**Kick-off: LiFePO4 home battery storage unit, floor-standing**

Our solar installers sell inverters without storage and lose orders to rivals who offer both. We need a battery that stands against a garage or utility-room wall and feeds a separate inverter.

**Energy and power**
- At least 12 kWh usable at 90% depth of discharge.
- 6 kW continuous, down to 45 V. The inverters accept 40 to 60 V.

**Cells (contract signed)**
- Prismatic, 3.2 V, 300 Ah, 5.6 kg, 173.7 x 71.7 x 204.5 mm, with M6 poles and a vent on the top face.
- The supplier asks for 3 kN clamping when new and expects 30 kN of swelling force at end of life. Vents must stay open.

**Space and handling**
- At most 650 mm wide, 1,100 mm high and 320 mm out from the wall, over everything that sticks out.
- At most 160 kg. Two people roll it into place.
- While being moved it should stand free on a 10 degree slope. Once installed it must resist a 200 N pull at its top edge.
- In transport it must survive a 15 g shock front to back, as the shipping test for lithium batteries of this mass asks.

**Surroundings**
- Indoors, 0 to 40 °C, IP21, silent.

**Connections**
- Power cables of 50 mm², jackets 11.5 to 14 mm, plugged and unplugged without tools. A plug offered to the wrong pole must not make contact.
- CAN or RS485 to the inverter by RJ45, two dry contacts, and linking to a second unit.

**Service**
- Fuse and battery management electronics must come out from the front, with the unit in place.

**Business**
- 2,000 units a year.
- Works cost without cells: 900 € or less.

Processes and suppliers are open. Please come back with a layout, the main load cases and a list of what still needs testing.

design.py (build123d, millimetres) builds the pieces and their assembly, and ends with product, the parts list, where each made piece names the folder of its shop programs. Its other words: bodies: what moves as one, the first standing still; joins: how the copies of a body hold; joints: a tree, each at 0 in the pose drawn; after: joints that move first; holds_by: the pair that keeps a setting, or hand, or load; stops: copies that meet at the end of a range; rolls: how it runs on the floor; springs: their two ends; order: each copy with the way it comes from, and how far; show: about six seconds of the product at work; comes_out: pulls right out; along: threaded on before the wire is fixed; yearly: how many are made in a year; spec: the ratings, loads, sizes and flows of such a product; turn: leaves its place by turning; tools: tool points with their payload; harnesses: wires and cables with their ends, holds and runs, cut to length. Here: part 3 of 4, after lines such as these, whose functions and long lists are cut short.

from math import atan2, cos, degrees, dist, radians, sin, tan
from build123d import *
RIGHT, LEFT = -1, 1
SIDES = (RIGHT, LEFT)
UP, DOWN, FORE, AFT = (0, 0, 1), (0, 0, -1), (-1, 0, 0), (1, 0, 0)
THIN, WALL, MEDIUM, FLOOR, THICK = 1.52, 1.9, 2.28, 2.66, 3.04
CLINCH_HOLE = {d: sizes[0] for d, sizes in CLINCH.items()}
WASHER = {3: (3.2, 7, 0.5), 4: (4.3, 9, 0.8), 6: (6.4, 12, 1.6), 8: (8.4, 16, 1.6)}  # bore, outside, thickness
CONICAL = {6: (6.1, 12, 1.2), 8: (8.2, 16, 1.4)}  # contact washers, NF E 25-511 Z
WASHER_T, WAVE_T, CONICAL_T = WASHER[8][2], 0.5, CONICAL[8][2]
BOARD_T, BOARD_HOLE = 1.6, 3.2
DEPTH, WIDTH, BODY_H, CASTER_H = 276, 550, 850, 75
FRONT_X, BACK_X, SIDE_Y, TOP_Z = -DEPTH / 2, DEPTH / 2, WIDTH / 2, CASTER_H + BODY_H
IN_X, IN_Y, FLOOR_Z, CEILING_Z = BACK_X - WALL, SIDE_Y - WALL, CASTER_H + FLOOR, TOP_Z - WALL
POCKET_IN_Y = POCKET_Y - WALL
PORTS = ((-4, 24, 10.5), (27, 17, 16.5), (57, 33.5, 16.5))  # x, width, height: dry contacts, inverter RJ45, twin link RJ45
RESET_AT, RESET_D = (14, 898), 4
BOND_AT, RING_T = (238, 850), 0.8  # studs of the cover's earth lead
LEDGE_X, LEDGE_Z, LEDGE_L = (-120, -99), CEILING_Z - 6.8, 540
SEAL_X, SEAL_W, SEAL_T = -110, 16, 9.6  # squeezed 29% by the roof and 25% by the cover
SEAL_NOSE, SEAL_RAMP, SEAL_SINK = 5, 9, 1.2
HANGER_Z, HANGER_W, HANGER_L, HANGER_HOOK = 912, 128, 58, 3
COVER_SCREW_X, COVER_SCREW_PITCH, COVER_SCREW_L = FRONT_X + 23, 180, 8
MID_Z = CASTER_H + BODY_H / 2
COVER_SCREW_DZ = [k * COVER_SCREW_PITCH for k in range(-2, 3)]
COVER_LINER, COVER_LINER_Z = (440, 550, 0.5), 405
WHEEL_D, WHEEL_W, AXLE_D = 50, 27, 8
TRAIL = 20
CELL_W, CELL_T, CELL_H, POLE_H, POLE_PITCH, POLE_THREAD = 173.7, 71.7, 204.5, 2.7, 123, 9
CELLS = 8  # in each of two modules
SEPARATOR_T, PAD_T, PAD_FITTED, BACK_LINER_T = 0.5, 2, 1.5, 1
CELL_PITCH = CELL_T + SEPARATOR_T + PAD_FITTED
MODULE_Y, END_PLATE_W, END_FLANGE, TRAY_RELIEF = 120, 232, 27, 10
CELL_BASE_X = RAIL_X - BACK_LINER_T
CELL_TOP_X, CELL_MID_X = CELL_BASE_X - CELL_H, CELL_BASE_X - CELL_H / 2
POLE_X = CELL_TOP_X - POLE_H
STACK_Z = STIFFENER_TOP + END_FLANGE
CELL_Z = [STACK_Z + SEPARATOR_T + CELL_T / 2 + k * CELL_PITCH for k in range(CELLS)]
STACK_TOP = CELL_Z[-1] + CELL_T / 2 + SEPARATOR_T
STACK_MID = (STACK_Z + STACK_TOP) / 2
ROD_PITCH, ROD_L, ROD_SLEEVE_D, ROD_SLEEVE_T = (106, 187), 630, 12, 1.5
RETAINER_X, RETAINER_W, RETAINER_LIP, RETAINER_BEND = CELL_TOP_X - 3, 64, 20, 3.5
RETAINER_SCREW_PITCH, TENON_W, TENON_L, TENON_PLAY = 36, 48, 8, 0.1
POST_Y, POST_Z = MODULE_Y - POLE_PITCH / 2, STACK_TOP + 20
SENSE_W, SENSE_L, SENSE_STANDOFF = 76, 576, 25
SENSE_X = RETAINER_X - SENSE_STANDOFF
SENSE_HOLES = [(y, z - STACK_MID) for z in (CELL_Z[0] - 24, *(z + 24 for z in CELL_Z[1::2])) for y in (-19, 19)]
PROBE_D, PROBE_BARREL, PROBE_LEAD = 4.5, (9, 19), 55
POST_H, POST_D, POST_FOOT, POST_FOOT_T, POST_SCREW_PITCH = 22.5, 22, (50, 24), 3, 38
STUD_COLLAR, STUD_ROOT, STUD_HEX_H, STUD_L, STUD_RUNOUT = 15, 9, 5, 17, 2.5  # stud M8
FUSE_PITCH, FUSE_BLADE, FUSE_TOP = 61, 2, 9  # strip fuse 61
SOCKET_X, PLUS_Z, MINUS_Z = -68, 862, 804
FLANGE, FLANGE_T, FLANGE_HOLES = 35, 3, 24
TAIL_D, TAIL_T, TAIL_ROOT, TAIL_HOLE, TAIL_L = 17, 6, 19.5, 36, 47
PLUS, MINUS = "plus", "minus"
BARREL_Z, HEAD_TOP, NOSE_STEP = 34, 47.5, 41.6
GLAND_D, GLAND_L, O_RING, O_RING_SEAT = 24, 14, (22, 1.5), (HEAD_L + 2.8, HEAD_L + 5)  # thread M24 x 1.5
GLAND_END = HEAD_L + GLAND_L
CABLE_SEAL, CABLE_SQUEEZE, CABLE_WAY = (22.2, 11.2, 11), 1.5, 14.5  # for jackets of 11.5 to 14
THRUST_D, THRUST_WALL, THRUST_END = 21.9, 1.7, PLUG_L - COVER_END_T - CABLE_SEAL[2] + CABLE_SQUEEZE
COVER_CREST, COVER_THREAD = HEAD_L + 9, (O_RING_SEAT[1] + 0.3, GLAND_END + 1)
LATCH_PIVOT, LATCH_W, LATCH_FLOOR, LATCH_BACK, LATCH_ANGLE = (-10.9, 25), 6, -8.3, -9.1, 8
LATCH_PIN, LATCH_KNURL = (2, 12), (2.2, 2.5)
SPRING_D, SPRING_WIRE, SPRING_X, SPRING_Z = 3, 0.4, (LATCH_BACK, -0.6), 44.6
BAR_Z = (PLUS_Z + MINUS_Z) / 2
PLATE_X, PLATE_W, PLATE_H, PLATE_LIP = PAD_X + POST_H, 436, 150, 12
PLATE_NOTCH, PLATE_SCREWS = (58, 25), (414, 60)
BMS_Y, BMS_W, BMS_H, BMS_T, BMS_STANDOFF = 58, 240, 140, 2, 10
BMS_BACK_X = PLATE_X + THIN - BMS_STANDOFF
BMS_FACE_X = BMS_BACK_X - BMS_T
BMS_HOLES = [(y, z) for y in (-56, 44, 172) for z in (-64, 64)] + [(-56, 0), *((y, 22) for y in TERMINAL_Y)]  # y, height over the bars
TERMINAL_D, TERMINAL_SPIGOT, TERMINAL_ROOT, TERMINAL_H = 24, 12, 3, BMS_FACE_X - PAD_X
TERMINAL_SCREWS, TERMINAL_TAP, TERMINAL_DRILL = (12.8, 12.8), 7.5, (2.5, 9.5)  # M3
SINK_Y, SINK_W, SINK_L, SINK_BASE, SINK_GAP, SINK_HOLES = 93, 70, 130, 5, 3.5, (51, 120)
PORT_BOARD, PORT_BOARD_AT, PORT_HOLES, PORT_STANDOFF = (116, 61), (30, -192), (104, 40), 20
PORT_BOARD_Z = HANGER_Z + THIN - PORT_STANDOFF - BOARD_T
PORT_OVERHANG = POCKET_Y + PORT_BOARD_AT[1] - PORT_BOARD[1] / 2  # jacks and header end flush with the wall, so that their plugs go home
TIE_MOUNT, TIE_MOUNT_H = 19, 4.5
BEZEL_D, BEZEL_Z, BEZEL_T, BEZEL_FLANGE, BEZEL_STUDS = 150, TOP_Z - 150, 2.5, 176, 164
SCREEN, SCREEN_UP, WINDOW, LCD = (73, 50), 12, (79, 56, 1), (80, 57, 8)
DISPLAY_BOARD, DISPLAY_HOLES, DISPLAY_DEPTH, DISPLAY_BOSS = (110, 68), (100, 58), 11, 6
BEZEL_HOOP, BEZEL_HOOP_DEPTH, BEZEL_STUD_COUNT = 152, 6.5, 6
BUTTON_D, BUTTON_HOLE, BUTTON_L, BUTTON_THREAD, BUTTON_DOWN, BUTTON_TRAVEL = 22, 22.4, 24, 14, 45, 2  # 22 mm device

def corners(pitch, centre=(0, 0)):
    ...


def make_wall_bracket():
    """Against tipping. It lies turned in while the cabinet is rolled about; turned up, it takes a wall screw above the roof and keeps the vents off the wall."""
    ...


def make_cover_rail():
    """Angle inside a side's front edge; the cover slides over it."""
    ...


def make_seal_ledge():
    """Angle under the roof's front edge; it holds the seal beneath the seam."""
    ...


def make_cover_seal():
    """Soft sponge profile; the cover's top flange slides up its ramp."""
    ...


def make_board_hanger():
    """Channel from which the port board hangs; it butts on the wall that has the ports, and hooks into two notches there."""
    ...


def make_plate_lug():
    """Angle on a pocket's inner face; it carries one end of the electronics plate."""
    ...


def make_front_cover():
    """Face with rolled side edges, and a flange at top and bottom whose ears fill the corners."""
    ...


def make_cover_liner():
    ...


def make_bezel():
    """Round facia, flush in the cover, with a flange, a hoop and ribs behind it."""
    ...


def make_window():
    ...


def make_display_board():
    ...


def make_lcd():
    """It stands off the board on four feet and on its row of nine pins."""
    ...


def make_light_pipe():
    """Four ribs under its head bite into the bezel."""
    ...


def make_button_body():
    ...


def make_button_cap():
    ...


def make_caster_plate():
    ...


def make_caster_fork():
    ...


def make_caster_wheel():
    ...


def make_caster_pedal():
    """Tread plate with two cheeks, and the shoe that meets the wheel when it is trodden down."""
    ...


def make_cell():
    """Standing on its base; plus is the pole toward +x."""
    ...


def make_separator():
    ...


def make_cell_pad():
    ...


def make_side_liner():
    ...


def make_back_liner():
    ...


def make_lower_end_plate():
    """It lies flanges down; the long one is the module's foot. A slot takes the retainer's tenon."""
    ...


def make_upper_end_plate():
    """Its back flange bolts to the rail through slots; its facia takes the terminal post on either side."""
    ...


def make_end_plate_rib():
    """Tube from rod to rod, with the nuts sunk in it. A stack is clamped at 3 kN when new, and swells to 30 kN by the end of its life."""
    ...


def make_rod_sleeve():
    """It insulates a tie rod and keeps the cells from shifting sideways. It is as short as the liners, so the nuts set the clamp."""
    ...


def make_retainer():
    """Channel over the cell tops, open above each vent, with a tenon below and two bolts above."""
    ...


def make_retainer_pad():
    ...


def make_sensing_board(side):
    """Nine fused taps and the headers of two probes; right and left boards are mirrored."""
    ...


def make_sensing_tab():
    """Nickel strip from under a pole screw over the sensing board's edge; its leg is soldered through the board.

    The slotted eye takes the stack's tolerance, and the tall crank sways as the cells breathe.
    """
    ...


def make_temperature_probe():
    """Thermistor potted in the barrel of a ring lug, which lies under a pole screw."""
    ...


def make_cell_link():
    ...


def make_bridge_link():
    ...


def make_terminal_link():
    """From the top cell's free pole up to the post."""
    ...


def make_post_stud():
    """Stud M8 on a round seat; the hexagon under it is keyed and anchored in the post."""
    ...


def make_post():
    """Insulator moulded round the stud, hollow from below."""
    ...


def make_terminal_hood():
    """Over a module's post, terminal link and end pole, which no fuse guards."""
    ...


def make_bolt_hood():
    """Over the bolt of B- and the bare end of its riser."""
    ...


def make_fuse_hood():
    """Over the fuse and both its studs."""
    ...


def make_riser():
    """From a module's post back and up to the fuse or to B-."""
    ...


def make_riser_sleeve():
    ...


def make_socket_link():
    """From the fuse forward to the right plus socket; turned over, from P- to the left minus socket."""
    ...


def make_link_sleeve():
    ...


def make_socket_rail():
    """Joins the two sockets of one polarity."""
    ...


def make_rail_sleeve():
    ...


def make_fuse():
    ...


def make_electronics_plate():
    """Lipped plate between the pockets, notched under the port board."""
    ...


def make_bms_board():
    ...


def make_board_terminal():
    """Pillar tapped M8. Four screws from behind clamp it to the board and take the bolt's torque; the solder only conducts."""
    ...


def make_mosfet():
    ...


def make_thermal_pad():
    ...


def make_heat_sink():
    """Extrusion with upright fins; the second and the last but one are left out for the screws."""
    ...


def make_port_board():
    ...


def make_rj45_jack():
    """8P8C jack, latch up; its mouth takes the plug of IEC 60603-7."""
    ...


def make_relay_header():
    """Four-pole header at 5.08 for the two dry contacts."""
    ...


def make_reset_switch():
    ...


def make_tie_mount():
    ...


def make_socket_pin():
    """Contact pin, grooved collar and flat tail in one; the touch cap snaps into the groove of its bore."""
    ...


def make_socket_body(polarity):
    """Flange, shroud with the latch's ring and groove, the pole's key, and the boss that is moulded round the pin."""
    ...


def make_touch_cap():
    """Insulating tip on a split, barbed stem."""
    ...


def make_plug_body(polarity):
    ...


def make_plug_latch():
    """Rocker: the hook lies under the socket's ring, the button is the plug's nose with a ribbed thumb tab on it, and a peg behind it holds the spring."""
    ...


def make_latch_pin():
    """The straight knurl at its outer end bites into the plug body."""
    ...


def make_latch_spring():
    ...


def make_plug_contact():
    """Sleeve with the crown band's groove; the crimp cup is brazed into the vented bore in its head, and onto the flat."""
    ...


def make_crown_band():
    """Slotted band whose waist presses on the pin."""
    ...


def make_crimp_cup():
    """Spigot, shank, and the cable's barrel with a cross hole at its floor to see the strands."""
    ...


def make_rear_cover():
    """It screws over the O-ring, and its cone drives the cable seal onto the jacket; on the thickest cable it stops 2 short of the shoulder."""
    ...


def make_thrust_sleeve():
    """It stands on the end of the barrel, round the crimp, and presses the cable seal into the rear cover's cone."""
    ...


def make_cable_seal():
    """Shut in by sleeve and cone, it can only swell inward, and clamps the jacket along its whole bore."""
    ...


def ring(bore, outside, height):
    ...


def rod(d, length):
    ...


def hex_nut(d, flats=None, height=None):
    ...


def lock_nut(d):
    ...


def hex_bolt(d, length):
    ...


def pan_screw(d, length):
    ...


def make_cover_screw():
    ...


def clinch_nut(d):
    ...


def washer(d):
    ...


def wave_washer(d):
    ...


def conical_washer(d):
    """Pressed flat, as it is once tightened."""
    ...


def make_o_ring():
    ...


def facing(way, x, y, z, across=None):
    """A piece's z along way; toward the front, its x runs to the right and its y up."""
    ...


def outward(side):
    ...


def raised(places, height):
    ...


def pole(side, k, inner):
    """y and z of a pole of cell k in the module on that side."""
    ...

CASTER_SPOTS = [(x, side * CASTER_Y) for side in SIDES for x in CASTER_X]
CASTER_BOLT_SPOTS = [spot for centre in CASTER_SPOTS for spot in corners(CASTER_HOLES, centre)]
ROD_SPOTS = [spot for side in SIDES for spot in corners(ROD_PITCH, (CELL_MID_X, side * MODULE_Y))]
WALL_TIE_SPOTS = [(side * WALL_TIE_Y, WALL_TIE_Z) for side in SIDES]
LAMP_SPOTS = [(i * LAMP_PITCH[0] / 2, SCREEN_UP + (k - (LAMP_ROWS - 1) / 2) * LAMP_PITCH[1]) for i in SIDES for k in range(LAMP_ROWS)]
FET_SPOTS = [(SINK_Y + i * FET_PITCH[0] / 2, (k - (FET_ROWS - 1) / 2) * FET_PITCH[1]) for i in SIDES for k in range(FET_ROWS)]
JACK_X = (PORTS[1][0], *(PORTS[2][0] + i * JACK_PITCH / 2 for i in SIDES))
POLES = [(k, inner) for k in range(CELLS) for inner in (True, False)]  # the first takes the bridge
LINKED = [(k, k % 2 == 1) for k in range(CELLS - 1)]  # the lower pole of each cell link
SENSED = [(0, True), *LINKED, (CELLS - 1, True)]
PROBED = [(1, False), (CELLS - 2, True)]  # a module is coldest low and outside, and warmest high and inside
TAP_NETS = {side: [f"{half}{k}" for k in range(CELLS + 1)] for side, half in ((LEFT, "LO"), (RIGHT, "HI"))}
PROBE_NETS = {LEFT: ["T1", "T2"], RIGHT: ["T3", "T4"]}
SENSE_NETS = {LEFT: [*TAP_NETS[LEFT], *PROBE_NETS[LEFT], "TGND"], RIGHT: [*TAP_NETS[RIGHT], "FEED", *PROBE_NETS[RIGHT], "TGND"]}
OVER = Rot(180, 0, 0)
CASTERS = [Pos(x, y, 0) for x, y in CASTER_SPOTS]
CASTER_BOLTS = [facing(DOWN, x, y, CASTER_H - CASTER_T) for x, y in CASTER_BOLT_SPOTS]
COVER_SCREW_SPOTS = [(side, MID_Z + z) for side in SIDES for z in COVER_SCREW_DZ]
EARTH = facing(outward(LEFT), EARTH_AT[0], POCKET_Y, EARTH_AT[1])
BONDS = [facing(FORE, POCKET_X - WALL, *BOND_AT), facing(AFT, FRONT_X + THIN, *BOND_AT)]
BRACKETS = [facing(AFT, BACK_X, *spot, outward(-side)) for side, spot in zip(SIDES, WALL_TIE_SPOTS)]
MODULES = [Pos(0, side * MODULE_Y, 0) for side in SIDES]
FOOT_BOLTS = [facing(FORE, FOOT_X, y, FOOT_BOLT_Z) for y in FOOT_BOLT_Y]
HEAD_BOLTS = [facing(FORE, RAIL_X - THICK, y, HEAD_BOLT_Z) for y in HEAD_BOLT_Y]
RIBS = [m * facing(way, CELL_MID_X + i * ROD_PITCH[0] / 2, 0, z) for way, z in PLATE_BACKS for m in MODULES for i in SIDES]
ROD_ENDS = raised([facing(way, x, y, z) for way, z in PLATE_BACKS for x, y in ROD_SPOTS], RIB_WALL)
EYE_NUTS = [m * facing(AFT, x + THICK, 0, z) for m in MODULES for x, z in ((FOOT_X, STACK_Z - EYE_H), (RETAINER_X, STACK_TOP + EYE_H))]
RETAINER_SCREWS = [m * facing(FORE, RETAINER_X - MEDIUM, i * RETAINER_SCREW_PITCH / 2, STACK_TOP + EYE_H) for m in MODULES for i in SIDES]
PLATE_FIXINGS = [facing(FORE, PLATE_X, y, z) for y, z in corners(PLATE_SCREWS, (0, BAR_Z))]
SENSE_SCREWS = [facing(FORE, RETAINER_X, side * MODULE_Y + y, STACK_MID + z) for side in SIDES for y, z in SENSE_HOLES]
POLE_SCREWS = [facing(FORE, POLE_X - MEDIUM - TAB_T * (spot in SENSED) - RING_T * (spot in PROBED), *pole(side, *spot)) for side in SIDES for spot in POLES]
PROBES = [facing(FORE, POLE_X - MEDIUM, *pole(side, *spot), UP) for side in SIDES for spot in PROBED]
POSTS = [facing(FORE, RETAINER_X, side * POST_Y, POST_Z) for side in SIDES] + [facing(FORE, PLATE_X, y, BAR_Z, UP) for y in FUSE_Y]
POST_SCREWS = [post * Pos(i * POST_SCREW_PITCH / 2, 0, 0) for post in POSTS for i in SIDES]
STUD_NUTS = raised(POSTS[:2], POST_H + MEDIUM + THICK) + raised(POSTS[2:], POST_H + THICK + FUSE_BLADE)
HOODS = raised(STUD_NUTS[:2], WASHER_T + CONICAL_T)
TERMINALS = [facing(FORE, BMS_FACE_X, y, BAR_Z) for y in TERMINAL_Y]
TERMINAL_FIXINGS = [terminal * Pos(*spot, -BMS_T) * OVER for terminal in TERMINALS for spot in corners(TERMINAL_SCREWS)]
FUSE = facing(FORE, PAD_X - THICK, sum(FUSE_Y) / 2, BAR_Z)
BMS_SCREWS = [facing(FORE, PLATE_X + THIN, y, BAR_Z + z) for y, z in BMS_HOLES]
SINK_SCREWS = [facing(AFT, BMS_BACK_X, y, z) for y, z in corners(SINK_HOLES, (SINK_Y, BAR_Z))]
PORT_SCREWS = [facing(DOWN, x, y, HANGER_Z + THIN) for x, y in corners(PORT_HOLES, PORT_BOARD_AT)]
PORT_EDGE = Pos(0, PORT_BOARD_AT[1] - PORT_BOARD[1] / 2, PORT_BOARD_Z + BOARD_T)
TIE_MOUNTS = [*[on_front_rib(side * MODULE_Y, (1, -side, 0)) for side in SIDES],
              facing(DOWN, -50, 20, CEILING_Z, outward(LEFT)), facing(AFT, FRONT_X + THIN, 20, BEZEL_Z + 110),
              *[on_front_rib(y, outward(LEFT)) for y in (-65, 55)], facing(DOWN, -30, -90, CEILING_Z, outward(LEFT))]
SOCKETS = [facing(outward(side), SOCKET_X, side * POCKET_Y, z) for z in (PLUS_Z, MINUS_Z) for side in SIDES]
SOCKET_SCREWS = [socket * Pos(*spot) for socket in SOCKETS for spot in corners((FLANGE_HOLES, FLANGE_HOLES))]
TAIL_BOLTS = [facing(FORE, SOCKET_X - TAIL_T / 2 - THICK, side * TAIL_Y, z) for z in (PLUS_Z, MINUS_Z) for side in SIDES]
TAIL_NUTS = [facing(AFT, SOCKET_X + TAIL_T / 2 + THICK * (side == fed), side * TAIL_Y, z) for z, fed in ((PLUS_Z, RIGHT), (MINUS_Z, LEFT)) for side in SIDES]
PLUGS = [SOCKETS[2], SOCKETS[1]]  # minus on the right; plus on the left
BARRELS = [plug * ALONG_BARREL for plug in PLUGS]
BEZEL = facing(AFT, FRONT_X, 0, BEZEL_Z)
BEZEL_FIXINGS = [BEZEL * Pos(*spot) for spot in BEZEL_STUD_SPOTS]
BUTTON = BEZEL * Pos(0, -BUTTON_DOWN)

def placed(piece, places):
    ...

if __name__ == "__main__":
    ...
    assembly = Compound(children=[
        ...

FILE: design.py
        *placed(make_cover_rail(), [Pos(0, -IN_Y, MID_Z), Pos(0, IN_Y, MID_Z) * OVER]),  # Cover rail
        *placed(make_plate_lug(), [Pos(PLATE_X + THIN, -POCKET_IN_Y, BAR_Z), Pos(PLATE_X + THIN, POCKET_IN_Y, BAR_Z) * OVER]),  # Plate lug
        Location() * make_seal_ledge(),  # Seal ledge-1
        Pos(SEAL_X, 0, LEDGE_Z - SEAL_SINK) * make_cover_seal(),  # Cover seal-1
        Pos(*PORT_BOARD_AT, HANGER_Z) * make_board_hanger(),  # Board hanger-1
        *placed(clinch_nut(6), [Pos(x, y, FLOOR_Z) for x, y in CASTER_BOLT_SPOTS]),  # Caster nut
        *placed(clinch_nut(6), [p * OVER for p in raised(FOOT_BOLTS, -THICK - MEDIUM) + raised(HEAD_BOLTS, -THICK - WALL)]),  # Module nut
        *placed(clinch_nut(4), [facing(outward(-side), COVER_SCREW_X, side * (IN_Y - THIN), z) for side, z in COVER_SCREW_SPOTS]),  # Cover nut
        *placed(clinch_nut(6), [facing(FORE, IN_X, *spot) for spot in WALL_TIE_SPOTS]),  # Wall tie nut
        *placed(make_wall_bracket(), BRACKETS),  # Wall bracket
        *placed(wave_washer(6), raised(BRACKETS, WALL)),  # Bracket spring washer
        *placed(hex_bolt(6, 12), raised(BRACKETS, WALL + WAVE_T)),  # Bracket bolt
        EARTH * Pos(0, 0, -WALL) * rod(6, 16),  # Earth stud-1
        *placed(washer(6), [EARTH, EARTH * Pos(0, 0, WASHER_T)]),  # Earth washer
        EARTH * Pos(0, 0, 2 * WASHER_T) * wave_washer(6),  # Earth spring washer-1
        EARTH * Pos(0, 0, 2 * WASHER_T + WAVE_T) * hex_nut(6),  # Earth nut-1
        *placed(rod(4, 10), [bond * Pos(0, 0, -t) for bond, t in zip(BONDS, (WALL, THIN))]),  # Bond stud
        *placed(wave_washer(4), raised(BONDS, RING_T)),  # Bond spring washer
        *placed(hex_nut(4), raised(BONDS, RING_T + WAVE_T)),  # Bond nut

        *placed(make_caster_plate(), CASTERS),  # Caster plate
        *placed(make_caster_fork(), CASTERS),  # Caster fork
        *placed(make_caster_wheel(), [facing(AFT, x, y - TRAIL, WHEEL_D / 2) for x, y in CASTER_SPOTS]),  # Caster wheel
        *placed(make_caster_pedal(), CASTERS),  # Caster pedal
        *placed(wave_washer(6), CASTER_BOLTS),  # Caster spring washer
        *placed(hex_bolt(6, 12), raised(CASTER_BOLTS, WAVE_T)),  # Caster bolt

        *placed(make_cell(), [facing(FORE, CELL_BASE_X, side * MODULE_Y, z, outward(LEFT if k % 2 else RIGHT)) for side in SIDES for k, z in enumerate(CELL_Z)]),  # Cell
        *placed(make_separator(), [m * Pos(CELL_MID_X, 0, z) for m in MODULES for z in (STACK_Z, *(z + CELL_T / 2 for z in CELL_Z))]),  # Separator
        *placed(make_cell_pad(), [m * Pos(CELL_MID_X, 0, z + CELL_T / 2 + SEPARATOR_T) for m in MODULES for z in CELL_Z[:-1]]),  # Cell pad
        *placed(make_side_liner(), [m * facing(outward(i), CELL_MID_X, i * CELL_W / 2, STACK_MID) for m in MODULES for i in SIDES]),  # Side liner
        *placed(make_back_liner(), [m * facing(AFT, CELL_BASE_X, 0, STACK_MID) for m in MODULES]),  # Back liner
        *placed(make_lower_end_plate(), [m * Pos(0, 0, STACK_Z) * OVER for m in MODULES]),  # Lower end plate
        *placed(make_upper_end_plate(), raised(MODULES, STACK_TOP)),  # Upper end plate
        *placed(make_end_plate_rib(), RIBS),  # End plate rib
        *placed(rod(8, -ROD_L), [Pos(x, y, STACK_MID + ROD_L / 2) for x, y in ROD_SPOTS]),  # Tie rod
        *placed(make_rod_sleeve(), [Pos(x, y, STACK_Z) for x, y in ROD_SPOTS]),  # Rod sleeve
        *placed(washer(8), ROD_ENDS),  # Rod washer
        *placed(lock_nut(8), raised(ROD_ENDS, WASHER_T)),  # Rod nut
        *placed(make_retainer(), MODULES),  # Retainer
        *placed(make_retainer_pad(), [m * facing(AFT, RETAINER_X, 0, STACK_MID) for m in MODULES]),  # Retainer pad
        *placed(clinch_nut(6), EYE_NUTS),  # Hoist nut
        *placed(clinch_nut(6), [p * OVER for p in raised(RETAINER_SCREWS, -MEDIUM - THICK)]),  # Retainer nut
        *placed(conical_washer(6), RETAINER_SCREWS),  # Retainer spring washer
        *placed(hex_bolt(6, 12), raised(RETAINER_SCREWS, CONICAL[6][2])),  # Retainer screw
        *placed(ring(3, CLINCH_HOLE[3], SENSE_STANDOFF), SENSE_SCREWS),  # Sensing standoff
        facing(FORE, SENSE_X, -MODULE_Y, STACK_MID) * make_sensing_board(RIGHT),  # Right sensing board-1
        facing(FORE, SENSE_X, MODULE_Y, STACK_MID) * make_sensing_board(LEFT),  # Left sensing board-1
        *placed(pan_screw(3, 6), raised(SENSE_SCREWS, SENSE_STANDOFF + BOARD_T)),  # Sensing screw
        *placed(make_sensing_tab(), [facing(FORE, POLE_X - MEDIUM, *pole(side, k, inner), outward(side if inner else -side)) for side in SIDES for k, inner in SENSED]),  # Sensing tab
        *placed(make_cell_link(), [facing(FORE, POLE_X, *pole(side, *spot), UP) * Pos(CELL_PITCH / 2, 0) for side in SIDES for spot in LINKED]),  # Cell link
        facing(FORE, POLE_X, 0, CELL_Z[0]) * make_bridge_link(),  # Bridge link-1
        *placed(make_terminal_link(), [facing(FORE, POLE_X, side * POST_Y, CELL_Z[-1], UP) for side in SIDES]),  # Terminal link
        *placed(make_temperature_probe(), PROBES),  # Temperature probe
        *placed(washer(6), POLE_SCREWS),  # Pole washer
        *placed(conical_washer(6), raised(POLE_SCREWS, WASHER_T)),  # Pole spring washer
        *placed(hex_bolt(6, 12), raised(POLE_SCREWS, WASHER_T + CONICAL[6][2])),  # Pole screw
        *placed(conical_washer(6), FOOT_BOLTS + HEAD_BOLTS),  # Module washer
        *placed(hex_bolt(6, 12), raised(FOOT_BOLTS + HEAD_BOLTS, CONICAL[6][2])),  # Module bolt

        *placed(make_post(), POSTS),  # Post
        *placed(make_post_stud(), POSTS),  # Post stud
        *placed(clinch_nut(4), [p * OVER for p in raised(POST_SCREWS[:4], -THICK) + raised(POST_SCREWS[4:], -THIN)]),  # Post nut
        *placed(wave_washer(4), raised(POST_SCREWS, POST_FOOT_T)),  # Post spring washer
        *placed(pan_screw(4, 10), raised(POST_SCREWS, POST_FOOT_T + WAVE_T)),  # Post screw
        *placed(washer(8), STUD_NUTS),  # Stud washer
        *placed(conical_washer(8), raised(STUD_NUTS, WASHER_T)),  # Stud spring washer
        *placed(hex_nut(8), raised(STUD_NUTS, WASHER_T + CONICAL_T)),  # Stud nut
        *placed(make_riser(), [Pos(0, side * POST_Y, 0) for side in SIDES]),  # Riser
        Pos(0, -POST_Y, 0) * make_riser_sleeve(),  # Plus riser sleeve-1
        Pos(0, POST_Y, 0) * make_riser_sleeve(),  # Minus riser sleeve-1
        HOODS[0] * make_terminal_hood(),  # Plus hood-1
        HOODS[1] * make_terminal_hood(),  # Minus hood-1
        FUSE * make_fuse(),  # Fuse-1
        FUSE * Pos(0, 0, FUSE_BLADE + WASHER_T + CONICAL_T) * make_fuse_hood(),  # Fuse hood-1
        *placed(make_socket_link(), [Pos(0, 0, BAR_Z), Pos(0, 0, BAR_Z) * OVER]),  # Socket link
        Pos(0, 0, BAR_Z) * make_link_sleeve(),  # Plus link sleeve-1
        Pos(0, 0, BAR_Z) * OVER * make_link_sleeve(),  # Minus link sleeve-1
        *placed(make_socket_rail(), [facing(FORE, SOCKET_X - TAIL_T / 2, 0, z) for z in (PLUS_Z, MINUS_Z)]),  # Socket rail
        facing(FORE, SOCKET_X - TAIL_T / 2, 0, PLUS_Z) * make_rail_sleeve(),  # Plus sleeve-1
        facing(FORE, SOCKET_X - TAIL_T / 2, 0, MINUS_Z) * make_rail_sleeve(),  # Minus sleeve-1
        *placed(washer(8), TAIL_BOLTS + TAIL_NUTS),  # Tail washer
        *placed(hex_bolt(8, 25), raised(TAIL_BOLTS, WASHER_T)),  # Tail bolt
        *placed(conical_washer(8), raised(TAIL_NUTS, WASHER_T)),  # Tail spring washer
        *placed(hex_nut(8), raised(TAIL_NUTS, WASHER_T + CONICAL_T)),  # Tail nut

        Pos(PLATE_X, 0, BAR_Z) * make_electronics_plate(),  # Electronics plate-1
        *placed(clinch_nut(4), [facing(AFT, PLATE_X + THIN + WALL, y, z) for y, z in corners(PLATE_SCREWS, (0, BAR_Z))]),  # Plate nut
        *placed(wave_washer(4), PLATE_FIXINGS),  # Plate spring washer
        *placed(pan_screw(4, 8), raised(PLATE_FIXINGS, WAVE_T)),  # Plate screw
        *placed(ring(3, CLINCH_HOLE[3], BMS_STANDOFF), BMS_SCREWS),  # BMS standoff
        facing(FORE, BMS_BACK_X, BMS_Y, BAR_Z) * make_bms_board(),  # BMS board-1
        *placed(pan_screw(3, 6), raised(BMS_SCREWS, BMS_STANDOFF + BMS_T)),  # BMS screw
        *placed(make_board_terminal(), TERMINALS),  # Board terminal
        *placed(pan_screw(3, 8), TERMINAL_FIXINGS),  # Terminal screw
        *placed(washer(8), raised(TERMINALS, TERMINAL_H + THICK)),  # Terminal washer
        *placed(conical_washer(8), raised(TERMINALS, TERMINAL_H + THICK + WASHER_T)),  # Terminal spring washer
        *placed(hex_bolt(8, 20), raised(TERMINALS, TERMINAL_H + THICK + WASHER_T + CONICAL_T)),  # Terminal bolt
        TERMINALS[0] * Pos(0, 0, TERMINAL_H + THICK + WASHER_T + CONICAL_T) * Rot(0, 0, 180) * make_bolt_hood(),  # Bolt hood-1
        *placed(make_mosfet(), [facing(FORE, BMS_FACE_X, y, BAR_Z + z) for y, z in FET_SPOTS]),  # MOSFET
        facing(AFT, BMS_FACE_X - SINK_GAP, SINK_Y, BAR_Z) * make_thermal_pad(),  # Thermal pad-1
        facing(FORE, BMS_FACE_X - SINK_GAP, SINK_Y, BAR_Z) * make_heat_sink(),  # Heat sink-1
        *placed(ring(BOARD_HOLE, 7, SINK_GAP), raised(SINK_SCREWS, -BMS_T - SINK_GAP)),  # Sink spacer
        *placed(pan_screw(3, 10), SINK_SCREWS),  # Sink screw
        *placed(ring(3, CLINCH_HOLE[3], PORT_STANDOFF), PORT_SCREWS),  # Port standoff
        Pos(*PORT_BOARD_AT, PORT_BOARD_Z) * make_port_board(),  # Port board-1
        *placed(pan_screw(3, 6), raised(PORT_SCREWS, PORT_STANDOFF + BOARD_T)),  # Port screw
        PORT_EDGE * Pos(PORTS[0][0], -PORT_OVERHANG) * make_relay_header(),  # Relay header-1
        PORT_EDGE * Pos(RESET_AT[0], 0) * make_reset_switch(),  # Reset switch-1
        *placed(make_rj45_jack(), [PORT_EDGE * Pos(x, -PORT_OVERHANG) for x in JACK_X]),  # RJ45 jack
        *placed(make_tie_mount(), TIE_MOUNTS),  # Tie mount

        *placed(make_socket_body(PLUS), SOCKETS[:2]),  # Plus socket
        *placed(make_socket_body(MINUS), SOCKETS[2:]),  # Minus socket
        *placed(make_socket_pin(), SOCKETS),  # Socket pin
        *placed(make_touch_cap(), SOCKETS),  # Touch cap
        *placed(clinch_nut(3), [p * OVER for p in raised(SOCKET_SCREWS, -WALL)]),  # Socket nut
        *placed(pan_screw(3, 8), raised(SOCKET_SCREWS, FLANGE_T)),  # Socket screw
        PLUGS[0] * make_plug_body(MINUS),  # Plug body-1
        PLUGS[1] * make_plug_body(PLUS),  # Plus plug body-1
        *placed(make_plug_contact(), PLUGS),  # Plug contact
        *placed(make_crown_band(), PLUGS),  # Crown band
        *placed(make_plug_latch(), PLUGS),  # Plug latch
        *placed(make_latch_pin(), [plug * facing(outward(LEFT), LATCH_PIVOT[0], -LATCH_PIN[1] / 2, LATCH_PIVOT[1]) for plug in PLUGS]),  # Latch pin
        *placed(make_latch_spring(), [plug * facing(AFT, SPRING_X[0], 0, SPRING_Z) for plug in PLUGS]),  # Latch spring
        *placed(make_crimp_cup(), BARRELS),  # Crimp cup
        *placed(make_o_ring(), raised(BARRELS, sum(O_RING_SEAT) / 2)),  # O-ring
        *placed(make_rear_cover(), BARRELS),  # Rear cover
        *placed(make_thrust_sleeve(), BARRELS),  # Thrust sleeve
        *placed(make_cable_seal(), raised(BARRELS, THRUST_END - CABLE_SQUEEZE)),  # Cable seal

        Location() * make_front_cover(),  # Front cover-1
        facing(AFT, FRONT_X + THIN, 0, COVER_LINER_Z) * make_cover_liner(),  # Cover liner-1
        *placed(make_cover_screw(), [facing(outward(side), COVER_SCREW_X, side * SIDE_Y, z) for side, z in COVER_SCREW_SPOTS]),  # Cover screw
        BEZEL * make_bezel(),  # Bezel-1
        *placed(rod(3, 10), BEZEL_FIXINGS),  # Bezel stud
        *placed(washer(3), raised(BEZEL_FIXINGS, THIN + BEZEL_T)),  # Bezel washer
        *placed(lock_nut(3), raised(BEZEL_FIXINGS, THIN + BEZEL_T + WASHER[3][2])),  # Bezel nut
        BEZEL * Pos(0, SCREEN_UP) * make_window(),  # Window-1
        *placed(make_light_pipe(), [BEZEL * Pos(*spot) for spot in LAMP_SPOTS]),  # Light pipe
        BEZEL * Pos(0, SCREEN_UP, DISPLAY_DEPTH - LCD[2]) * make_lcd(),  # LCD-1
        BEZEL * Pos(0, SCREEN_UP, DISPLAY_DEPTH) * make_display_board(),  # Display board-1
        *placed(pan_screw(2.9, 9.5), [BEZEL * Pos(x, y, DISPLAY_DEPTH + BOARD_T) for x, y in corners(DISPLAY_HOLES, (0, SCREEN_UP))]),  # Display screw
        BUTTON * make_button_body(),  # Button body-1
        BUTTON * make_button_cap(),  # Button cap-1
        BUTTON * Pos(0, 0, BEZEL_T) * hex_nut(BUTTON_D, 25, 3),  # Button nut-1
    ])


def copies(piece, count, block=0):
    """Names of that many copies in a row; block 1 is the next so many."""
    return [f"{piece}-{block * count + k + 1}" for k in range(count)]


def made(folder, material, finish=None, **more):
    return {"folder": folder, "material": material, "finish": finish or material, **more}


def bought(name, material, finish, grams, **more):
    return {"bought": name, "material": material, "finish": finish, "grams": grams, **more}


def thread(male, d, pitch, start, end):
    return {"male": male, "d": d, "pitch": pitch, "from": start, "to": end}


def joined(names, host, how):
    return [[name, host, how] for name in names]


def put(names, way=None, travel=30):
    step = {"put": [names] if isinstance(names, str) else names}
    return {**step, "from": way, "travel": travel} if way else step


def led(names, *moves):
    """Put in by several straight moves, listed from its place outward."""
    return {**put(names), "path": moves}


def group(name, *steps):
    return {"group": name, "steps": list(steps)}


def point(place, x=0, y=0, z=0):
    return list((place * Pos(x, y, z)).position)


def facia_nuts(m):
    return [f"Hoist nut-{2 * m + 2}", *copies("Retainer nut", 2, m), *copies("Post nut", 2, m)]


def module_joins(m):
    n, cells = m + 1, copies("Cell", CELLS, m)
    separators = copies("Separator", CELLS + 1, m)
    return [
        # Stitch welds along both sides of each rib
        *joined(copies("End plate rib", 2, m), f"Lower end plate-{n}", "weld"),
        *joined(copies("End plate rib", 2, m + 2), f"Upper end plate-{n}", "weld"),
        *joined(copies("Rod sleeve", 4, m), f"Lower end plate-{n}", "rests"),  # captive on their rods
        [f"Hoist nut-{2 * n - 1}", f"Lower end plate-{n}", "press"],
        *joined(facia_nuts(m), f"Upper end plate-{n}", "press"),
        *joined(copies("Sensing standoff", len(SENSE_HOLES), m), f"Retainer-{n}", "press"),
        *joined(copies("Sensing tab", len(SENSED), m), SENSING_BOARDS[m], "solder"),
        # Separators, pads and liners are self-adhesive
        *[[sheet, cell, "glue"] for sheet, cell in zip(separators, [cells[0], *cells])],
        *[[pad, sheet, "glue"] for pad, sheet in zip(copies("Cell pad", CELLS - 1, m), separators[1:])],
        *[[liner, cell, "glue"] for liner in (*copies("Side liner", 2, m), f"Back liner-{n}") for cell in cells],
        [f"Retainer pad-{n}", f"Retainer-{n}", "glue"],
    ]


def module_order(m):
    n, pads = m + 1, copies("Cell pad", CELLS - 1, m)
    separators, liners, sleeves = copies("Separator", CELLS + 1, m), copies("Side liner", 2, m), copies("Rod sleeve", 4, m)
    stack = [name for k, cell in enumerate(copies("Cell", CELLS, m)) for name in (cell, separators[k + 1], *pads[k:k + 1])]
    return [
        group(f"upper plate {n}", put(f"Upper end plate-{n}"), put(copies("End plate rib", 2, m + 2), UP),
              led(facia_nuts(m), (10, 0, 0), (0, 0, 50)), put([f"Tie mount-{n}", f"Tie mount-{n + 4}"], UP)),
        group(f"retainer {n}", put(f"Retainer-{n}"), put(copies("Sensing standoff", len(SENSE_HOLES), m), AFT), put(f"Retainer pad-{n}", AFT)),
        group(f"sensing {n}", put(SENSING_BOARDS[m]), put(copies("Sensing tab", len(SENSED), m), FORE)),
        group(f"module {n}",
              put(f"Lower end plate-{n}"), put(copies("End plate rib", 2, m), DOWN), put(f"Hoist nut-{2 * n - 1}", AFT),
              *[put(name, UP) for name in (separators[0], *stack)], put(f"@upper plate {n}", UP),
              # A press now closes the pads with 3 kN, and holds the stack at its final height until the liners are stuck on and the nuts are set
              *[put(liner, outward(side), 50) for liner, side in zip(liners, SIDES)], put(f"Back liner-{n}", AFT),
              *[put(sleeves[k::2], outward(side), 50) for k, side in enumerate(SIDES)], put(copies("Tie rod", 4, m), UP, ROD_L + 40),
              put(copies("Rod washer", 4, m), DOWN), put(copies("Rod nut", 4, m), DOWN),
              put(copies("Rod washer", 4, m + 2), UP), put(copies("Rod nut", 4, m + 2), UP),
              led(f"@retainer {n}", (0, 0, TENON_L + 2), (-60, 0, 0)), put(copies("Retainer spring washer", 2, m), FORE), put(copies("Retainer screw", 2, m), FORE),
              put(f"@post {n}", FORE), put(copies("Post spring washer", 2, m), FORE), put(copies("Post screw", 2, m), FORE),
              put([*copies("Cell link", CELLS - 1, m), f"Terminal link-{n}"], FORE),
              put(f"@sensing {n}", FORE, 60), put(copies("Sensing screw", len(SENSE_HOLES), m), FORE),
              put(copies("Temperature probe", len(PROBED), m), FORE),
              *[put(copies(piece, len(POLES), m)[1:], FORE) for piece in POLE_FASTENERS]),
        put(f"@module {n}", FORE, DEPTH),
    ]


def plug_order(n, side):
    return [
        group(f"contact {n}", put(f"Plug contact-{n}"), put(f"Crimp cup-{n}", AFT)),
        group(f"gland {n}", put(f"Rear cover-{n}"), put(f"Cable seal-{n}", FORE, 50)),
        group(f"plug {n}", put(f"@contact {n}"), put(PLUG_BODIES[n - 1], FORE), put(f"Crown band-{n}", outward(-side)), put(f"Latch spring-{n}", FORE),
              put(f"Plug latch-{n}", FORE), put(f"Latch pin-{n}", (0, 0, -side)), put(f"O-ring-{n}", AFT, 40), put(f"Thrust sleeve-{n}", AFT), put(f"@gland {n}", AFT, 50)),
        put(f"@plug {n}", outward(side), 70),  # the ring's bevel lifts the hook
    ]


def plugged(board, ref):
    return {"board": board, "ref": ref}


def tie(n, bundle_d):
    mount = TIE_MOUNTS[n - 1]
    return {"tie": f"Tie mount-{n}", "at": point(mount, z=TIE_MOUNT_H + bundle_d / 2), "along": list(mount.x_axis.direction)}


def sensing_harness(m, to_rib, along_rib, to_bms):
    """Over the top of the retainer, along the front rib under the riser, and up to the BMS."""
    side, name = SIDES[m], ("Right", "Left")[m]
    colours = {TAP_NETS[side][0]: "black", "FEED": "orange", "TGND": "blue", **{f"T{k}": "white" for k in range(1, 5)}}
    return {"name": f"{name} sensing", "after": "Plate screw-1",
            "ends": {"bms": {**plugged("BMS board-1", f"J{m + 1}"), "after": "Terminal bolt-1"}, "cells": plugged(SENSING_BOARDS[m], "J1")},
            "holds": {"outer": tie(m + 1, 5), "inner": tie(m + 5, 5)},
            "runs": [{"via": ["cells", to_rib, (RETAINER_X, side * (MODULE_Y + 10), 772), "outer", along_rib, "inner", to_bms, "bms"], "cover": "braid"}],
            "wires": [[net, f"cells.{k + 1}", f"bms.{k + 1}", f"AWG26 {colours.get(net, 'red')}", 0.1] for k, net in enumerate(SENSE_NETS[side])]}


def probe_harness(m, n):
    """The probe's own leads curve over to the edge of the sensing board."""
    number = m * len(PROBED) + n
    tail = point(PROBES[number], PROBE_BARREL[1], 0, (PROBE_D + RING_T) / 2)
    return {"name": f"Probe {number + 1}", "after": copies("Pole screw", len(POLES), m)[-1],
            "ends": {"probe": {"on": f"Temperature probe-{number + 1}", "by": "lead", "at": tail, "out": UP, "row": outward(LEFT), "pitch": 1.4},
                     "board": plugged(SENSING_BOARDS[m], f"J{n + 2}")},
            "runs": [["probe", PROBE_LEAD, "board"]],
            "wires": [[net, f"probe.{k + 1}", f"board.{k + 1}", "AWG26 black", 0.001] for k, net in enumerate((PROBE_NETS[SIDES[m]][n], "TGND"))]}

def straight_through(a, b, nets, size):
    rails, signals = {"+5V": "red", "GND": "black"}, ("brown", "violet", "yellow", "green", "blue", "white", "grey")
    return [[net, f"{a}.{k + 1}", f"{b}.{k + 1}", f"{size} {rails.get(net, signals[k % len(signals)])}", 0.4 if net in rails else 0.01] for k, net in enumerate(nets)]


PAINT, PALE, AMBER, ORANGE, EPOXY = "#b5b2aa paint", "#c6c9ca plastic", "#c08410 plastic", "#e8701a plastic", "#d8c850 plastic"
CASTER = "swivel castor 50 mm with brake, plate 70 x 50, 80 kg"
PUSH_BUTTON = "22 mm momentary push button switch, 24 V 1 A, IP65"
SENSING_BOARDS = ("Right sensing board-1", "Left sensing board-1")
FRONT_RIBS = ("End plate rib-5", "End plate rib-7")
POCKETS = ("Right pocket-1", "Left pocket-1")
SOCKET_BODIES = copies("Plus socket", 2) + copies("Minus socket", 2)
PORT_PARTS = ["Relay header-1", "Reset switch-1", *copies("RJ45 jack", 3)]
BMS_PARTS = [*copies("MOSFET", len(FET_SPOTS)), *copies("Board terminal", 2)]
POLE_FASTENERS = ("Pole washer", "Pole spring washer", "Pole screw")
STUD_FASTENERS = ("Stud washer", "Stud spring washer", "Stud nut")
POLARITIES = ((1, "Plus"), (2, "Minus"))
CASTER_NUMBERS = range(1, len(CASTERS) + 1)
SCREW_JOINTS = [f"cover screw {n + 1}" for n in range(len(COVER_SCREW_SPOTS))]
PAST_POCKET = ((0, 0, -8), (0, 70, 0), (-DEPTH, 0, 0))
UNSCREW, COVER_TRAVEL, PLUG_TRAVEL = 12 * 360, 250, 40
PLUG_BODIES, PLUG_JOINTS, LATCH_JOINTS = ("Plug body-1", "Plus plug body-1"), ("plug", "plus plug"), ("latch", "plus latch")
PLUG_PARTS = ("Plug contact", "Crown band", "Crimp cup", "Latch pin", "Latch spring", "O-ring", "Rear cover", "Thrust sleeve", "Cable seal")
PLUG_PINS, PLUG_SWINGS = ("Socket pin-3", "Socket pin-2"), ((-11.2, 94.4), (-39.8, 94.4))
SWING_STOPS = ((POCKETS[0], POCKETS[0]), ("Roof-1", POCKETS[1]))
GLAND_THREAD = thread(True, GLAND_D, 1.5, (O_RING_SEAT[1], 0, BARREL_Z), (GLAND_END, 0, BARREL_Z))
STANDARD = {
    "CLINCH M3": ["Socket nut"], "CLINCH M4": ["Cover nut", "Post nut", "Plate nut"], "CLINCH M6": ["Caster nut", "Module nut", "Wall tie nut", "Retainer nut", "Hoist nut"],
    "STANDOFF M3x10": ["BMS standoff"], "STANDOFF M3x25": ["Sensing standoff"], "STANDOFF M3x20": ["Port standoff"], "STUD M6x16": ["Earth stud"],
    "ISO7045 M3x6": ["Sensing screw", "BMS screw", "Port screw"], "ISO7045 M3x8": ["Terminal screw"], "ISO7045 M3x10": ["Sink screw"],
    "ISO7045 M4x8": ["Plate screw"], "ISO7045 M4x10": ["Post screw"], "TAPPING 2.9x9.5": ["Display screw"],
    "ISO4017 M6x12": ["Caster bolt", "Module bolt", "Pole screw", "Retainer screw", "Bracket bolt"], "ISO4017 M8x20": ["Terminal bolt"], "ISO4017 M8x25": ["Tail bolt"],
    "ISO10511 M3": ["Bezel nut"], "ISO4032 M4": ["Bond nut"], "ISO4032 M6": ["Earth nut"], "ISO4032 M8": ["Stud nut", "Tail nut"], "ISO7040 M8": ["Rod nut"],
    "ISO7089 M3": ["Bezel washer"], "ISO7089 M6": ["Earth washer", "Pole washer"], "ISO7089 M8": ["Rod washer", "Stud washer", "Tail washer", "Terminal washer"],
    "DIN137 M4": [f"{name} spring washer" for name in ("Bond", "Post", "Plate")], "DIN137 M6": [f"{name} spring washer" for name in ("Caster", "Earth", "Bracket")],
    f"ROD M8x{ROD_L}": ["Tie rod"], "ORING 22x1.5": ["O-ring"],
}

product = {
    "name": "LiFePO4 home battery, 15 kWh",
    "yearly": 2000,
    "pieces": {
        "Shell": made("shell", "steel DC01", PAINT),
        "Roof": made("roof", "steel DC01", PAINT),
        "Base": made("base", "steel DC01", PAINT),
        "Right pocket": made("right_pocket", "steel DC01", PAINT),
        "Left pocket": made("left_pocket", "steel DC01", PAINT),
        "Stiffener": made("stiffener", "steel DC01", PAINT),
        "Outrigger guide": made("outrigger_guide", "mild steel S235", PAINT),
        "Back rail": made("back_rail", "steel DC01", PAINT),
        "Cover rail": made("cover_rail", "steel DC01", PAINT),
        "Plate lug": made("plate_lug", "steel DC01", PAINT),
        "Seal ledge": made("seal_ledge", "steel DC01", PAINT),
        "Board hanger": made("board_hanger", "steel DC01", PAINT),
        "Wall bracket": made("wall_bracket", "mild steel S235", PAINT),
        # Foam is soft EPDM sponge in the seal (15 kPa at 25%) and firm EVA in the pads; like the cable seals, they are drawn at their free size
        "Cover seal": made("cover_seal", "foam", "black rubber"),
        "Front cover": made("front_cover", "steel DC01", PAINT),
        "Cover liner": made("cover_liner", "PC V0", "black plastic"),
        "Bezel": made("bezel", "PC-ABS V0", "black plastic"),
        "Window": made("window", "PC", "clear"),
        "Display board": made("display_board", "FR4", "green plastic"),
        "Separator": made("separator", "G10 laminate", EPOXY),
        "Side liner": made("side_liner", "G10 laminate", EPOXY),
        "Back liner": made("back_liner", "G10 laminate", EPOXY),
        "Cell pad": made("cell_pad", "foam", "black rubber"),
        "Lower end plate": made("lower_end_plate", "mild steel S235", "zinc steel"),
        "Upper end plate": made("upper_end_plate", "mild steel S235", "zinc steel"),
        "End plate rib": made("end_plate_rib", "structural steel S355", "zinc steel"),
        "Rod sleeve": made("rod_sleeve", "filament-wound GRP", EPOXY),
        "Retainer": made("retainer", "structural steel S355", "zinc steel"),
        "Retainer pad": made("retainer_pad", "foam", "black rubber"),
        "Right sensing board": made("right_sensing_board", "FR4", "green plastic"),
        "Left sensing board": made("left_sensing_board", "FR4", "green plastic"),
        "Sensing tab": made("sensing_tab", "nickel alloy 200", "nickel", flexible=True),
        "Cell link": made("cell_link", "aluminium 1350", "tin"),
        "Bridge link": made("bridge_link", "aluminium 1350", "tin"),
        "Terminal link": made("terminal_link", "aluminium 1350", "tin"),
        "Post": made("post", "PA6-GF30 V0", "#a02820 plastic"),
        "Post stud": made("post_stud", "brass C260", "nickel", threads=[thread(True, 8, 1.25, (0, 0, POST_H + STUD_RUNOUT), (0, 0, POST_H + STUD_L))]),
        "Riser": made("riser", "copper ETP", "tin"),
        "Plus hood": made("terminal_hood", "silicone", ORANGE),
        "Minus hood": made("terminal_hood", "silicone", "black rubber"),
        "Fuse hood": made("fuse_hood", "silicone", ORANGE),
        "Bolt hood": made("bolt_hood", "silicone", "black rubber"),
        "Socket link": made("socket_link", "copper ETP", "tin"),
        "Socket rail": made("socket_rail", "copper ETP", "tin"),
        "Electronics plate": made("electronics_plate", "galvanised steel DX51D", "zinc steel"),
        "BMS board": made("bms_board", "FR4", "green plastic"),
        "Port board": made("port_board", "FR4", "green plastic"),
        "Board terminal": made("board_terminal", "brass C360", "tin",
                               threads=[thread(False, 8, 1.25, (0, 0, TERMINAL_H), (0, 0, -TERMINAL_ROOT)),
                                        *[thread(False, 3, 0.5, (x, y, 0), (x, y, TERMINAL_TAP)) for x, y in corners(TERMINAL_SCREWS)]]),
        "Thermal pad": made("thermal_pad", "silicone", "#7fa6c8 plastic"),  # filled with ceramic, and tacky
        "Heat sink": made("heat_sink", "aluminium 6063-T6", "aluminium", threads=[thread(False, 3, 0.5, (x, y, 0), (x, y, SINK_BASE)) for x, y in corners(SINK_HOLES)]),
        "Plus socket": made("plus_socket", "PA6-GF30 V0", AMBER),
        "Minus socket": made("minus_socket", "PA6-GF30 V0", "black plastic"),
        "Socket pin": made("socket_pin", "copper ETP", "silver"),
        "Touch cap": made("touch_cap", "PA6 V0", AMBER),
        "Plug body": made("plug_body", "PA6-GF30 V0", PALE, threads=[GLAND_THREAD]),
        "Plus plug body": made("plus_plug_body", "PA6-GF30 V0", AMBER, threads=[GLAND_THREAD]),
        "Plug contact": made("plug_contact", "copper ETP", "silver"),
        "Crimp cup": made("crimp_cup", "copper ETP", "silver"),
        "Plug latch": made("plug_latch", "PA6-GF30 V0", PALE),
        "Latch spring": made("latch_spring", "stainless steel 304"),
        "Rear cover": made("rear_cover", "PA6-GF30 V0", PALE, threads=[thread(False, GLAND_D, 1.5, *[(0, 0, z) for z in COVER_THREAD])]),
        "Thrust sleeve": made("thrust_sleeve", "PA6-GF30 V0", PALE),
        "Cable seal": made("cable_seal", "silicone", "black rubber"),

        "Cell": bought("LiFePO4 prismatic cell 3.2 V 300 Ah, 173.7 x 71.7 x 204.5", "aluminium", "#1f4fa8 plastic", 5600,
                       threads=[thread(False, 6, 1, (i * POLE_PITCH / 2, 0, CELL_H + POLE_H), (i * POLE_PITCH / 2, 0, CELL_H + POLE_H - POLE_THREAD)) for i in SIDES]),
        "Caster plate": bought(CASTER, "steel", "zinc steel", 100),
        "Caster fork": bought(CASTER, "steel", "zinc steel", 140),
        "Caster wheel": bought(CASTER, "PA6", "#a4a4a4 plastic", 50),
        "Caster pedal": bought(CASTER, "steel", "zinc steel", 35),
        "Fuse": bought("strip fuse 200 A 80 V DC, ceramic, breaks 10 kA, 61 between M8 studs", "copper", "white plastic", 45),
        "Plus sleeve": bought("heat-shrink busbar sleeve 30/15, orange", "rubber", ORANGE, 12),
        "Minus sleeve": bought("heat-shrink busbar sleeve 30/15, black", "rubber", "black plastic", 12),
        "Plus riser sleeve": bought("heat-shrink busbar sleeve 30/15, orange, 190 long", "rubber", ORANGE, 7),
        "Minus riser sleeve": bought("heat-shrink busbar sleeve 30/15, black, 190 long", "rubber", "black plastic", 7),
        "Plus link sleeve": bought("heat-shrink busbar sleeve 30/15, orange, 95 long", "rubber", ORANGE, 3),
        "Minus link sleeve": bought("heat-shrink busbar sleeve 30/15, black, 95 long", "rubber", "black plastic", 3),
        "Temperature probe": bought("NTC thermistor probe 10k, insulated, in a ring lug M6, with leads", "copper", "tin", 2),
        "MOSFET": bought("N-channel MOSFET 120 V 1.7 mOhm, HSOF-8, 0.4 W", "epoxy", "black plastic", 0.8),
        "RJ45 jack": bought("RJ45 board jack 8P8C, side entry", "PBT-GF30", "black plastic", 3),
        "Relay header": bought("pluggable terminal header 5.08, 4 poles", "PA6", "black plastic", 2),
        "Reset switch": bought("right-angle tactile switch 6 x 6", "PA6", "black plastic", 0.5),
        "Tie mount": bought("self-adhesive cable tie mount 19 x 19", "PA6", "white plastic", 0.8),
        "Sink spacer": bought("nylon spacer 7 x 3.2 x 3.5", "PA6", "white plastic", 0.1),
        "Crown band": bought("crown spring contact band for an 8 mm pin, 200 A", "beryllium copper", "silver", 0.4, flexible=True),
        "LCD": bought("graphic LCD module with backlight, 73 x 50 view, 3.3 V 0.2 W", "glass", "#28343c plastic", 45),
        "Light pipe": bought("press-in light pipe 3 x 9.5, ribbed", "PC", "clear", 0.1),
        "Button body": bought(PUSH_BUTTON, "stainless steel 304", "stainless steel", 28, threads=[thread(True, BUTTON_D, 1, (0, 0, 0), (0, 0, BUTTON_THREAD))]),
        "Button cap": bought(PUSH_BUTTON, "stainless steel 304", "stainless steel", 4),
        "Button nut": bought("panel nut M22 x 1", "brass", "nickel", 4, threads=[thread(False, BUTTON_D, 1, (0, 0, 0), (0, 0, 3))]),
        "Latch pin": bought("knurled pin 2 x 12", "stainless steel 304", "stainless steel", 0.3),
        **{name: bought("conical contact washer NF E 25-511 Z6", "steel", "zinc steel", 0.8) for name in ("Pole spring washer", "Module washer", "Retainer spring washer")},
        **{f"{name} spring washer": bought("conical contact washer NF E 25-511 Z8", "steel", "zinc steel", 1.6) for name in ("Stud", "Tail", "Terminal")},
        "Cover screw": {"bought": "ISO7380 M4x8", "finish": "blackened steel"},
        "Socket screw": {"bought": "ISO7045 M3x8", "finish": "blackened steel"},
        # Only the flush heads of these studs are painted: their threads, and the seats of earth lugs, are masked
        "Bezel stud": {"bought": "STUD M3x10", "finish": PAINT},
        "Bond stud": {"bought": "STUD M4x10", "finish": PAINT},
        **{name: {"bought": size} for size, names in STANDARD.items() for name in names},
    },
    "bodies": {
        "cabinet": ["Shell-1"],
        **{f"{part} {n}": [f"Caster {part}-{n}"] for n in CASTER_NUMBERS for part in ("fork", "wheel", "pedal")},
        **{name: [PLUG_BODIES[m], *(f"{part}-{m + 1}" for part in PLUG_PARTS)] for m, name in enumerate(PLUG_JOINTS)},
        **{name: [f"Plug latch-{m + 1}"] for m, name in enumerate(LATCH_JOINTS)},
        **{f"bracket {n}": [f"Wall bracket-{n}"] for n in (1, 2)},
        "cover": ["Front cover-1", "Cover liner-1", "Bezel-1", "Window-1", "LCD-1", "Display board-1", "Button body-1", "Button nut-1", "Tie mount-4",
                  "Bond stud-2", "Bond spring washer-2", "Bond nut-2", *copies("Light pipe", len(LAMP_SPOTS)), *copies("Display screw", 4),
                  *[name for piece in ("Bezel stud", "Bezel washer", "Bezel nut") for name in copies(piece, BEZEL_STUD_COUNT)]],
        "button": ["Button cap-1"],
        **{name: [f"Cover screw-{n + 1}"] for n, name in enumerate(SCREW_JOINTS)},
    },
    # The M3 screws go in with thread lock, which is not listed
    "joins": [
        # MIG seams, ground flush outside
        *joined(["Base-1", "Roof-1", *POCKETS], "Shell-1", "weld"),
        *joined([*POCKETS, "Seal ledge-1"], "Roof-1", "weld"), ["Board hanger-1", POCKETS[0], "weld"],
        *joined(copies("Stiffener", 2) + copies("Outrigger guide", 2), "Base-1", "weld"),
        # Spot welds
        *joined(copies("Back rail", 2) + copies("Cover rail", 2), "Shell-1", "weld"),
        *[[f"Plate lug-{m + 1}", POCKETS[m], "weld"] for m in range(2)],
        # Self-clinching nuts, studs and standoffs hold by the sheet that flows into their undercuts, which are not drawn
        *joined(copies("Caster nut", len(CASTER_BOLTS)), "Base-1", "press"),
        *joined(copies("Module nut", 4), "Stiffener-1", "press"),
        *[join for m in range(2) for join in (
            *joined(copies("Module nut", 2, m + 2), f"Back rail-{m + 1}", "press"),
            *joined(copies("Cover nut", len(COVER_SCREW_DZ), m), f"Cover rail-{m + 1}", "press"),
            *joined(copies("Plate nut", 2, m), f"Plate lug-{m + 1}", "press"),
            *joined(copies("Socket nut", 4, m) + copies("Socket nut", 4, m + 2), POCKETS[m], "press"))],
        *joined(["Earth stud-1", "Bond stud-1"], "Left pocket-1", "press"),
        *joined(copies("Wall tie nut", 2), "Shell-1", "press"),
        *joined(copies("Port standoff", 4), "Board hanger-1", "press"),
        *joined(copies("BMS standoff", len(BMS_HOLES)) + copies("Post nut", 4, 1), "Electronics plate-1", "press"),
        *joined([*copies("Bezel stud", BEZEL_STUD_COUNT), "Bond stud-2"], "Front cover-1", "press"),

        *module_joins(0), *module_joins(1),
        *[[post, stud, "overmould"] for post, stud in zip(copies("Post", 4), copies("Post stud", 4))],
        *[[body, pin, "overmould"] for body, pin in zip(SOCKET_BODIES, copies("Socket pin", 4))],
        *[[cap, pin, "snap"] for cap, pin in zip(copies("Touch cap", 4), copies("Socket pin", 4))],
        # The sleeves are shrunk on by heat, and the hoods stretched on by hand
        ["Plus sleeve-1", "Socket rail-1", "press"], ["Minus sleeve-1", "Socket rail-2", "press"],
        ["Plus riser sleeve-1", "Riser-1", "press"], ["Minus riser sleeve-1", "Riser-2", "press"],
        ["Plus link sleeve-1", "Socket link-1", "press"], ["Minus link sleeve-1", "Socket link-2", "press"],
        ["Plus hood-1", "Stud nut-1", "press"], ["Minus hood-1", "Stud nut-2", "press"],
        ["Fuse hood-1", "Stud nut-3", "press"], ["Fuse hood-1", "Stud nut-4", "press"], ["Bolt hood-1", "Terminal bolt-1", "press"],
        *joined(BMS_PARTS, "BMS board-1", "solder"),
        ["Thermal pad-1", "Heat sink-1", "glue"],
